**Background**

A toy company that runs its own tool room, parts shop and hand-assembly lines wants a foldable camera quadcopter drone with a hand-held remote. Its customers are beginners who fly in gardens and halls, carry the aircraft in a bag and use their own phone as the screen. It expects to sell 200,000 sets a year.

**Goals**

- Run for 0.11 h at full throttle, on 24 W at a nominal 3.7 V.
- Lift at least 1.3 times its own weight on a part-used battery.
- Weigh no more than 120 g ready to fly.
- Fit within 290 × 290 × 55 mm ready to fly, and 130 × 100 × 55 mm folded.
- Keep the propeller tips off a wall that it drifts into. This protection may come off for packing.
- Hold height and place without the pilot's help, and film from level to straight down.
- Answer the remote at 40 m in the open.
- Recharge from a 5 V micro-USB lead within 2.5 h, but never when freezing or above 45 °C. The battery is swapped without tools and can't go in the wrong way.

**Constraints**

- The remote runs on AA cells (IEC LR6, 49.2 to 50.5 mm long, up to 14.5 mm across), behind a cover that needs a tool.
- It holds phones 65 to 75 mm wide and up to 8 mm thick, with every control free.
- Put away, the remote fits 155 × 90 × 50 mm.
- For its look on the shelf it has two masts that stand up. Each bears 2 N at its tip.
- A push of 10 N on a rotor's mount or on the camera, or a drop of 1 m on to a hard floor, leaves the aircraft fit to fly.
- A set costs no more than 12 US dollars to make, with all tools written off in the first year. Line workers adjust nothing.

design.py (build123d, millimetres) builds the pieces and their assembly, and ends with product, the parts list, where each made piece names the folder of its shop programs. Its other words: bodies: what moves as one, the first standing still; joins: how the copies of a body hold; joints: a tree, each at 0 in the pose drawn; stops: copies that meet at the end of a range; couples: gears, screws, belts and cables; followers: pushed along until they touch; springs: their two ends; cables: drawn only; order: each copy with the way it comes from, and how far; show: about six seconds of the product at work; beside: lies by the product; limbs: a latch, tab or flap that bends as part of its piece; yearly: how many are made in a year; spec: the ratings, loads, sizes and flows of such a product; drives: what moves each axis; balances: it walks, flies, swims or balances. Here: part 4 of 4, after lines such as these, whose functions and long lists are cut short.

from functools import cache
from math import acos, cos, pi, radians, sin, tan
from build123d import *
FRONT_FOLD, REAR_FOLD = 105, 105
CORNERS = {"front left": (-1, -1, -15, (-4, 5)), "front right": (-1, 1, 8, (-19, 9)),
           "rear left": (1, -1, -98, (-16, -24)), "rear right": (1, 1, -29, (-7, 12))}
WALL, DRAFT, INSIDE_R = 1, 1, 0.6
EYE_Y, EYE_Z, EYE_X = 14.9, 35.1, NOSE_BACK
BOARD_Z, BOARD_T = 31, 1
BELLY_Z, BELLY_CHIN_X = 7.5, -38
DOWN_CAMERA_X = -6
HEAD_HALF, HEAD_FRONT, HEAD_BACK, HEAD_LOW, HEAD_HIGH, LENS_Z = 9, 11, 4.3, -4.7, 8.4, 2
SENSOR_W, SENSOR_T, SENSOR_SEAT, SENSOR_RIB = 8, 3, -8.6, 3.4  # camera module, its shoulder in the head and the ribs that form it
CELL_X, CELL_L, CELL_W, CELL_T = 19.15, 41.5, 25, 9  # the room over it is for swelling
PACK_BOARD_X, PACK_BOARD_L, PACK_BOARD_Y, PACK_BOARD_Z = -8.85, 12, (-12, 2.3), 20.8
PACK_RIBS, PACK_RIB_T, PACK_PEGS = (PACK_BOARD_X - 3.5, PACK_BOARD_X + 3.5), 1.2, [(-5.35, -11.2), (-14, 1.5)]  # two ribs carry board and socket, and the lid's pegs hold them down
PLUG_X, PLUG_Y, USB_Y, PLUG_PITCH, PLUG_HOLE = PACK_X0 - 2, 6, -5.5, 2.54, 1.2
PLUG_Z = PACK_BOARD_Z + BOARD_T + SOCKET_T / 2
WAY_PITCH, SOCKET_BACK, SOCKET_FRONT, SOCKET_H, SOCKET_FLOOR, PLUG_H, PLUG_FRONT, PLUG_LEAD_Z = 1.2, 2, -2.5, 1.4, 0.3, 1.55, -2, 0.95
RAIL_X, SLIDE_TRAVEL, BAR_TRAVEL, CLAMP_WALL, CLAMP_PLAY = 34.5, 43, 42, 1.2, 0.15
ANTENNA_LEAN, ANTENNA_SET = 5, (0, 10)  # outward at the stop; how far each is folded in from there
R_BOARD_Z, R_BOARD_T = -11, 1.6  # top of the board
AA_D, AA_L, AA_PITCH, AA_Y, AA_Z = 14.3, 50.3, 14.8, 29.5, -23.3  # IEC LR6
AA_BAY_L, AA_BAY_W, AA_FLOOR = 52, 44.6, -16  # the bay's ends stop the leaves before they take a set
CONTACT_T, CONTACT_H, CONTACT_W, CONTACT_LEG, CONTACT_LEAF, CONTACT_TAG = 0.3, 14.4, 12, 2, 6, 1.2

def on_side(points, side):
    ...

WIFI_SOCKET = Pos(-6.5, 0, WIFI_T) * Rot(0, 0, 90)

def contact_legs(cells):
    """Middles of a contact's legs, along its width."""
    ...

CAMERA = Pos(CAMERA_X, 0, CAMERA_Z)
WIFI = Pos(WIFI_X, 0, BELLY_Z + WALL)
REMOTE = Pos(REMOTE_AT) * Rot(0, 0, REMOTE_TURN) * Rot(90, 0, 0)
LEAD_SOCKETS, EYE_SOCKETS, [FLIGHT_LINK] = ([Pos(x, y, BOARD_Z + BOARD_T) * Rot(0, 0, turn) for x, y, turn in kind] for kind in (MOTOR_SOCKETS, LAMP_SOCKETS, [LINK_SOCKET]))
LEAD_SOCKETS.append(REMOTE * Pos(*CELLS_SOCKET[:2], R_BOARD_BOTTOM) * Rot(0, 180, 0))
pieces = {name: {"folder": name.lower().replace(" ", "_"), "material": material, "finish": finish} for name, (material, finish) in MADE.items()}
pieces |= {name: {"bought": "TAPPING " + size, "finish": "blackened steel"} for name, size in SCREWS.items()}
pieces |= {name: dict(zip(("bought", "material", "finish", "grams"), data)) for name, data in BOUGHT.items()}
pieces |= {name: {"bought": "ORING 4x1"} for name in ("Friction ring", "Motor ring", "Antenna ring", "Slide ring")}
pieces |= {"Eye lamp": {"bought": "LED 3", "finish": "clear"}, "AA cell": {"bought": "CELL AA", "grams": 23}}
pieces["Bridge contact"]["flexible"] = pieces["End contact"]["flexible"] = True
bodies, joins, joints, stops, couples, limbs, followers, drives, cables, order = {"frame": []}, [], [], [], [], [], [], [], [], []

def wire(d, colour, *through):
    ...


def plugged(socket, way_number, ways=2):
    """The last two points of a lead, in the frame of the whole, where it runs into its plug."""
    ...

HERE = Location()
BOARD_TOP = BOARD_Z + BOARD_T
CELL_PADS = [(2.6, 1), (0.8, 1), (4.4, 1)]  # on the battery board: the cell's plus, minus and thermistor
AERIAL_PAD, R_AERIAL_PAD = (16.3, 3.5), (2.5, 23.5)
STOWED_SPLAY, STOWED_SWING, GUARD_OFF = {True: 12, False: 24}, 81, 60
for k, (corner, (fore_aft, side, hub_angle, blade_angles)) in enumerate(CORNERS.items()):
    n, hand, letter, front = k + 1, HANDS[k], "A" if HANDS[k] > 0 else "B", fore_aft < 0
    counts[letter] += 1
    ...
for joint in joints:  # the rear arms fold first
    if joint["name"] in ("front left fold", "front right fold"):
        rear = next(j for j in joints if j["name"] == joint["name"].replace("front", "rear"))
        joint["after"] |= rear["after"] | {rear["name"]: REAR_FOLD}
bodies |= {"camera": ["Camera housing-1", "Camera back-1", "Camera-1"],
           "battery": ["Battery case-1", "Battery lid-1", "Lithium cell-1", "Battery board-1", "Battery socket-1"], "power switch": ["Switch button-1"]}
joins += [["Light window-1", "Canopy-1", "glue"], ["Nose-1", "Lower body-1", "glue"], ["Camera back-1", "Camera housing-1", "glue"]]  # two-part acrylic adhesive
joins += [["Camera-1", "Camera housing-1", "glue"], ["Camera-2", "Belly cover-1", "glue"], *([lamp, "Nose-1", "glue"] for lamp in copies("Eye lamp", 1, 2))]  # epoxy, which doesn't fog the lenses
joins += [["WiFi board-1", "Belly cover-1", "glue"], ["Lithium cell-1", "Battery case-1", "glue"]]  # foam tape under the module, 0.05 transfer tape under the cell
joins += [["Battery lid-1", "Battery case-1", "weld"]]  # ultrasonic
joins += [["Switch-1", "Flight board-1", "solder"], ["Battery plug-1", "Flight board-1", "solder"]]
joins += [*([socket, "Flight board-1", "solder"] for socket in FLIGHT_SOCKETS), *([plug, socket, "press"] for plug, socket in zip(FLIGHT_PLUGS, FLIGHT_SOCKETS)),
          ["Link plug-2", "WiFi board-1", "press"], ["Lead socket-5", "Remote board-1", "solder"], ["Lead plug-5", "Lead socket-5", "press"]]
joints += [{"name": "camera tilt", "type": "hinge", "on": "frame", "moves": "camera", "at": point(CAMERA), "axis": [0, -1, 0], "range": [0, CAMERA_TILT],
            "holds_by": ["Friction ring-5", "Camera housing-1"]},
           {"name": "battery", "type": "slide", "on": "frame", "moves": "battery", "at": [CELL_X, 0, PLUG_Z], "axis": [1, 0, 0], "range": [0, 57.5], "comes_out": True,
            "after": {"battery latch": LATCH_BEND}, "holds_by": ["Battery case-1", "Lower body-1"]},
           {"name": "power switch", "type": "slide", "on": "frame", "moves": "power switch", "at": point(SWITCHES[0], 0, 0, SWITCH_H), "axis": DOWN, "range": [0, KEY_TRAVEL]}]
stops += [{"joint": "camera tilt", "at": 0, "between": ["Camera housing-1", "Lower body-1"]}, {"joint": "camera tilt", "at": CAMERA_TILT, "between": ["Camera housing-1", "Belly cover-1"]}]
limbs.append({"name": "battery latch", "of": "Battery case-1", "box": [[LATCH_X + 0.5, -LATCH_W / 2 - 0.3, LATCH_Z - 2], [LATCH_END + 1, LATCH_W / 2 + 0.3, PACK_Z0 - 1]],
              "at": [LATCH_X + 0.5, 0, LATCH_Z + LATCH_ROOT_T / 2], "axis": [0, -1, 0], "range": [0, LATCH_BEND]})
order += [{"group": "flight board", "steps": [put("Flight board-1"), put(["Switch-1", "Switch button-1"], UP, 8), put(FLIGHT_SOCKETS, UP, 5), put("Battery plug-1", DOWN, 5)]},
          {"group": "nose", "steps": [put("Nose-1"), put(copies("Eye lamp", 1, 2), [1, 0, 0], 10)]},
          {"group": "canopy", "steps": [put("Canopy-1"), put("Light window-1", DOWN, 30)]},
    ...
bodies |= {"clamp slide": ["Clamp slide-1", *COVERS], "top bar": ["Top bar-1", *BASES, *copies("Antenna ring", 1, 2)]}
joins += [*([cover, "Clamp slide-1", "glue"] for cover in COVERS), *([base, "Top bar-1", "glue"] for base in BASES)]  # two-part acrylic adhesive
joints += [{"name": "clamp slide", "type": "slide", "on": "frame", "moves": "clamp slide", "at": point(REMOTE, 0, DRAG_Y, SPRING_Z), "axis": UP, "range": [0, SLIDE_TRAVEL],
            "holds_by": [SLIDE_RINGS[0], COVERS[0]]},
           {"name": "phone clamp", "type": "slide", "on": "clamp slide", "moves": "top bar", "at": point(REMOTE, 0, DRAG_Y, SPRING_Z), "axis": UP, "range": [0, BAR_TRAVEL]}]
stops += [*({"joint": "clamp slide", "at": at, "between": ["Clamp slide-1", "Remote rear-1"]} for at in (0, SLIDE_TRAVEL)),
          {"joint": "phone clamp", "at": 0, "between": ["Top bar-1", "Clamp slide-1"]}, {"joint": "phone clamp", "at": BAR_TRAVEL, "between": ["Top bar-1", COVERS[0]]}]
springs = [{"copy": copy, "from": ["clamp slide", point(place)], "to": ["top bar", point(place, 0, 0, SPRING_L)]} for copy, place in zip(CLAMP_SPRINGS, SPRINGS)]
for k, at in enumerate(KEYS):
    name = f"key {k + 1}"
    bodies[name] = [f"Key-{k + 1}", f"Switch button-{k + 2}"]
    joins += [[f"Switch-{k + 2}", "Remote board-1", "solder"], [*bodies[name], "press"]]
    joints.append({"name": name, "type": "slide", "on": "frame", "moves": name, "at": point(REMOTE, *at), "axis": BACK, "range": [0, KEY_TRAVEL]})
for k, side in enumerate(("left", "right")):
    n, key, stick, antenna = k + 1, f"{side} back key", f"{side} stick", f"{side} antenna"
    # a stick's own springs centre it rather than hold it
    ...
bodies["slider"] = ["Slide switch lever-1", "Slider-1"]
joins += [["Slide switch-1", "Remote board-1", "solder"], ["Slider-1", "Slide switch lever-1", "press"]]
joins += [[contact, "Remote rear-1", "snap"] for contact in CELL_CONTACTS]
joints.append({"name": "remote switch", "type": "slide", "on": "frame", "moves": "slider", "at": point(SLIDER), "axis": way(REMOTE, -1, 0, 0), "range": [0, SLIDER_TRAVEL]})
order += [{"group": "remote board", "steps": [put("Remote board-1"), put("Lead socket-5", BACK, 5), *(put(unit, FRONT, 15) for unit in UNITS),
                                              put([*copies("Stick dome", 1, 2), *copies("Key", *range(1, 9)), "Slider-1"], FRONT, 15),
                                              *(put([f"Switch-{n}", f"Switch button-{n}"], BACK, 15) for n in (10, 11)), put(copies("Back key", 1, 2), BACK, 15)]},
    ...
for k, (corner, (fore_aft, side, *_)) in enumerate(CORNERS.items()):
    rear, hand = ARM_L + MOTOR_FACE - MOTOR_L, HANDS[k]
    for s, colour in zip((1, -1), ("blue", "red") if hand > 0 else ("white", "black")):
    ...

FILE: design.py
for s, colour in ((-1, "red"), (1, "black")):
    y = PLUG_Y + s * PLUG_PITCH / 2
    wire(1.5, colour, ("battery", HERE, (CELL_X - CELL_L / 2, y, PLUG_Z + 0.4), (PACK_RIBS[1] + 1.5, y, PLUG_Z + 0.15), (PACK_RIBS[1] - PACK_RIB_T / 2, y, PLUG_Z)))
    for side, socket in zip((-1, 1), EYE_SOCKETS):
        run = [(EYE_X + 5, EYE_Y, EYE_Z - s * 1.27), (-48, 13.8, EYE_Z + 0.4 - s * 1.27), (-40, 8, 38.5 - s / 2), (-26, 5, 39 - s / 2), (-14, 7.5, 37.5 - s / 2), (-5.5, 10.2 - side * s / 2, 34.2)]
        wire(0.6, colour, ("frame", HERE, *on_side(run, side), *plugged(socket, 2 + s, 3)))
for (x, y), colour, (start, high) in zip(CELL_PADS, ("red", "black", "white"), ((0.2, 26.6), (-1, 27.2), (1.4, 26))):
    x += PACK_BOARD_X
    wire(0.6, colour, ("battery", HERE, (CELL_X - CELL_L / 2, start, high), (x + 1.2, (start + y) / 2, high - 0.7), (x, y, high - 2.8), (x, y, PACK_BOARD_Z + BOARD_T)))
for n, colour in enumerate(("red", "black", "yellow", "white"), 1):  # the WiFi module's lead, with slack to plug it in before the belly goes on
    loop = [(-25.6, 13.4), (-25.4, 17.5), (-23.6, 21.5), (-23.2, 25.6), (-26.6, 28), (-29.8, 25), (-31.8, 21), (-35.6, 20.6), (-37.6, 24), (-36.6, 30), (-32, 33.2)]
    wire(0.7, colour, ("frame", HERE, *plugged(WIFI * WIFI_SOCKET, 5 - n, 4)[::-1], *((x, (2.5 - n) * WAY_PITCH, z) for x, z in loop), *plugged(FLIGHT_LINK, n, 4)))
# the cameras' ribbons; the front one hangs in a loop for the tilt; both are flat polyimide
wire(0.3, "amber", ("camera", CAMERA, (-5.6, 0, 0), (-2, 0, -1), (HEAD_BACK - 1, 0, -1.4), (HEAD_BACK + 0.4, 0, -1.5)),
     ("frame", HERE, (-43.3, 0, 12), (-42.1, 0, 10), (-40.8, 0, 11.8), (-40.9, 0, 15.2), (-39.4, 0, 16.3), (-37.3, 0, 15.4), (-35.6, 0, 13), (-35.3, 0, BELLY_Z + WALL + 2.5)))
wire(0.3, "amber", ("frame", HERE, (DOWN_CAMERA_X - 2, 0, BELLY_Z + WALL + 1.8 + SENSOR_T), (-10, 0, 14.6), (-13, 0, 13.6), (-14, 0, BELLY_Z + WALL + 2.5)))
# quarter-wave aerials, and the leads from the remote's end contacts
wire(0.6, "black", ("frame", HERE, (*AERIAL_PAD, BOARD_TOP), (17, 3.8, 35), (21, 5, 36.4), (28, 5, 35.6), (31.5, 0, 35), (28, -5, 35)))
wire(0.6, "black", ("frame", REMOTE, (*R_AERIAL_PAD, R_BOARD_Z), (3, 23, -7), (7, 19, -5), (15, 12, -5), (25, 9, -5)))
TAG_X, TAG_Y, TAG_Z = AA_BAY_L / 2 - CONTACT_T, contact_legs(1)[0], AA_FLOOR + 2.1
# each has a loop behind the board, between the slide's legs, so that the shells lie side by side while the plug is pressed in
behind_board = lambda *run: ("frame", REMOTE, *((x, y, TAG_Z + 0.1) for x, y in run))
wire(0.8, "red", ("frame", REMOTE, (TAG_X, AA_Y - AA_PITCH + TAG_Y, TAG_Z)), behind_board((22, 10), (15, 10.6), (7, 14), (8, 20), (14, 25), (13, 32), (8, 38), (2.4, 44), (0.6, 49)),
     ("frame", HERE, *plugged(LEAD_SOCKETS[4], 1)))
wire(0.8, "black", ("frame", REMOTE, (-TAG_X, AA_Y + AA_PITCH + TAG_Y, TAG_Z)),
     behind_board((-23, 44), (-19.5, 48.4), (-15, 46), (-14.5, 34), (-14, 22), (-10.5, 18), (-7, 22), (-6.6, 34), (-2.6, 43), (-0.6, 49)), ("frame", HERE, *plugged(LEAD_SOCKETS[4], 2)))

STOWED = {name: value for joint in joints if joint["name"].endswith("fold") for name, value in joint["after"].items() if not name.endswith("fold")}
STRAIGHT = {f"{corner} blade {j + 1}": -angle for corner, data in CORNERS.items() for j, angle in enumerate(data[3])}
# last, the outer blade of each rear rotor swings forward past the nose; until the front arms are folded, their legs bar its way
PAST_NOSE = {f"{corner} blade 2": f * s * STOWED_SWING - angles[1] for corner, (f, s, _, angles) in CORNERS.items() if f > 0}
spin = lambda turns: {f"{corner} rotor": 360 * turns for corner in CORNERS}
show = [{"move": {"clamp slide": SLIDE_TRAVEL, "phone clamp": BAR_TRAVEL}, "seconds": 0.8},
        {"light": True, "seconds": 0.3},
        {"move": STRAIGHT | spin(1) | {"left stick.tilt": 20}, "seconds": 0.8},
        {"move": spin(4) | {"camera tilt": 75, "right stick.lean": 20}, "seconds": 1.2, "steady": True},
        {"move": spin(7) | {"camera tilt": 0, "left stick.tilt": 0, "right stick.lean": 0}, "seconds": 1.2, "steady": True},
        {"move": {name: value + spin(7).get(name, 0) for name, value in STOWED.items() if name.endswith("rotor")} | {f"{corner} guard": GUARD_OFF for corner in CORNERS}, "seconds": 0.6},
        {"move": {name: value for name, value in STOWED.items() if "blade" in name} | {"clamp slide": 0, "phone clamp": 0}, "seconds": 0.6},
        {"move": {"rear left fold": REAR_FOLD, "rear right fold": REAR_FOLD}, "seconds": 1},
        {"move": {"front left fold": FRONT_FOLD, "front right fold": FRONT_FOLD, "left antenna": 90 - ANTENNA_SET[0], "right antenna": 90 - ANTENNA_SET[1]}, "seconds": 1},
        {"move": PAST_NOSE, "seconds": 0.6}]

product = {
    "name": "Folding camera quadcopter with remote",
    "yearly": 200000,
    "pieces": pieces, "bodies": bodies, "joins": joins, "joints": joints, "stops": stops, "couples": couples, "limbs": limbs, "followers": followers,
    "springs": springs, "drives": drives, "cables": cables, "order": order, "show": show,
    "balances": True,
    "beside": ["Remote front-1"],
    "spec": {"grams": 113 + 110 + 69, "volts": 3.7, "watts": 24, "run_hours": 0.11},
}
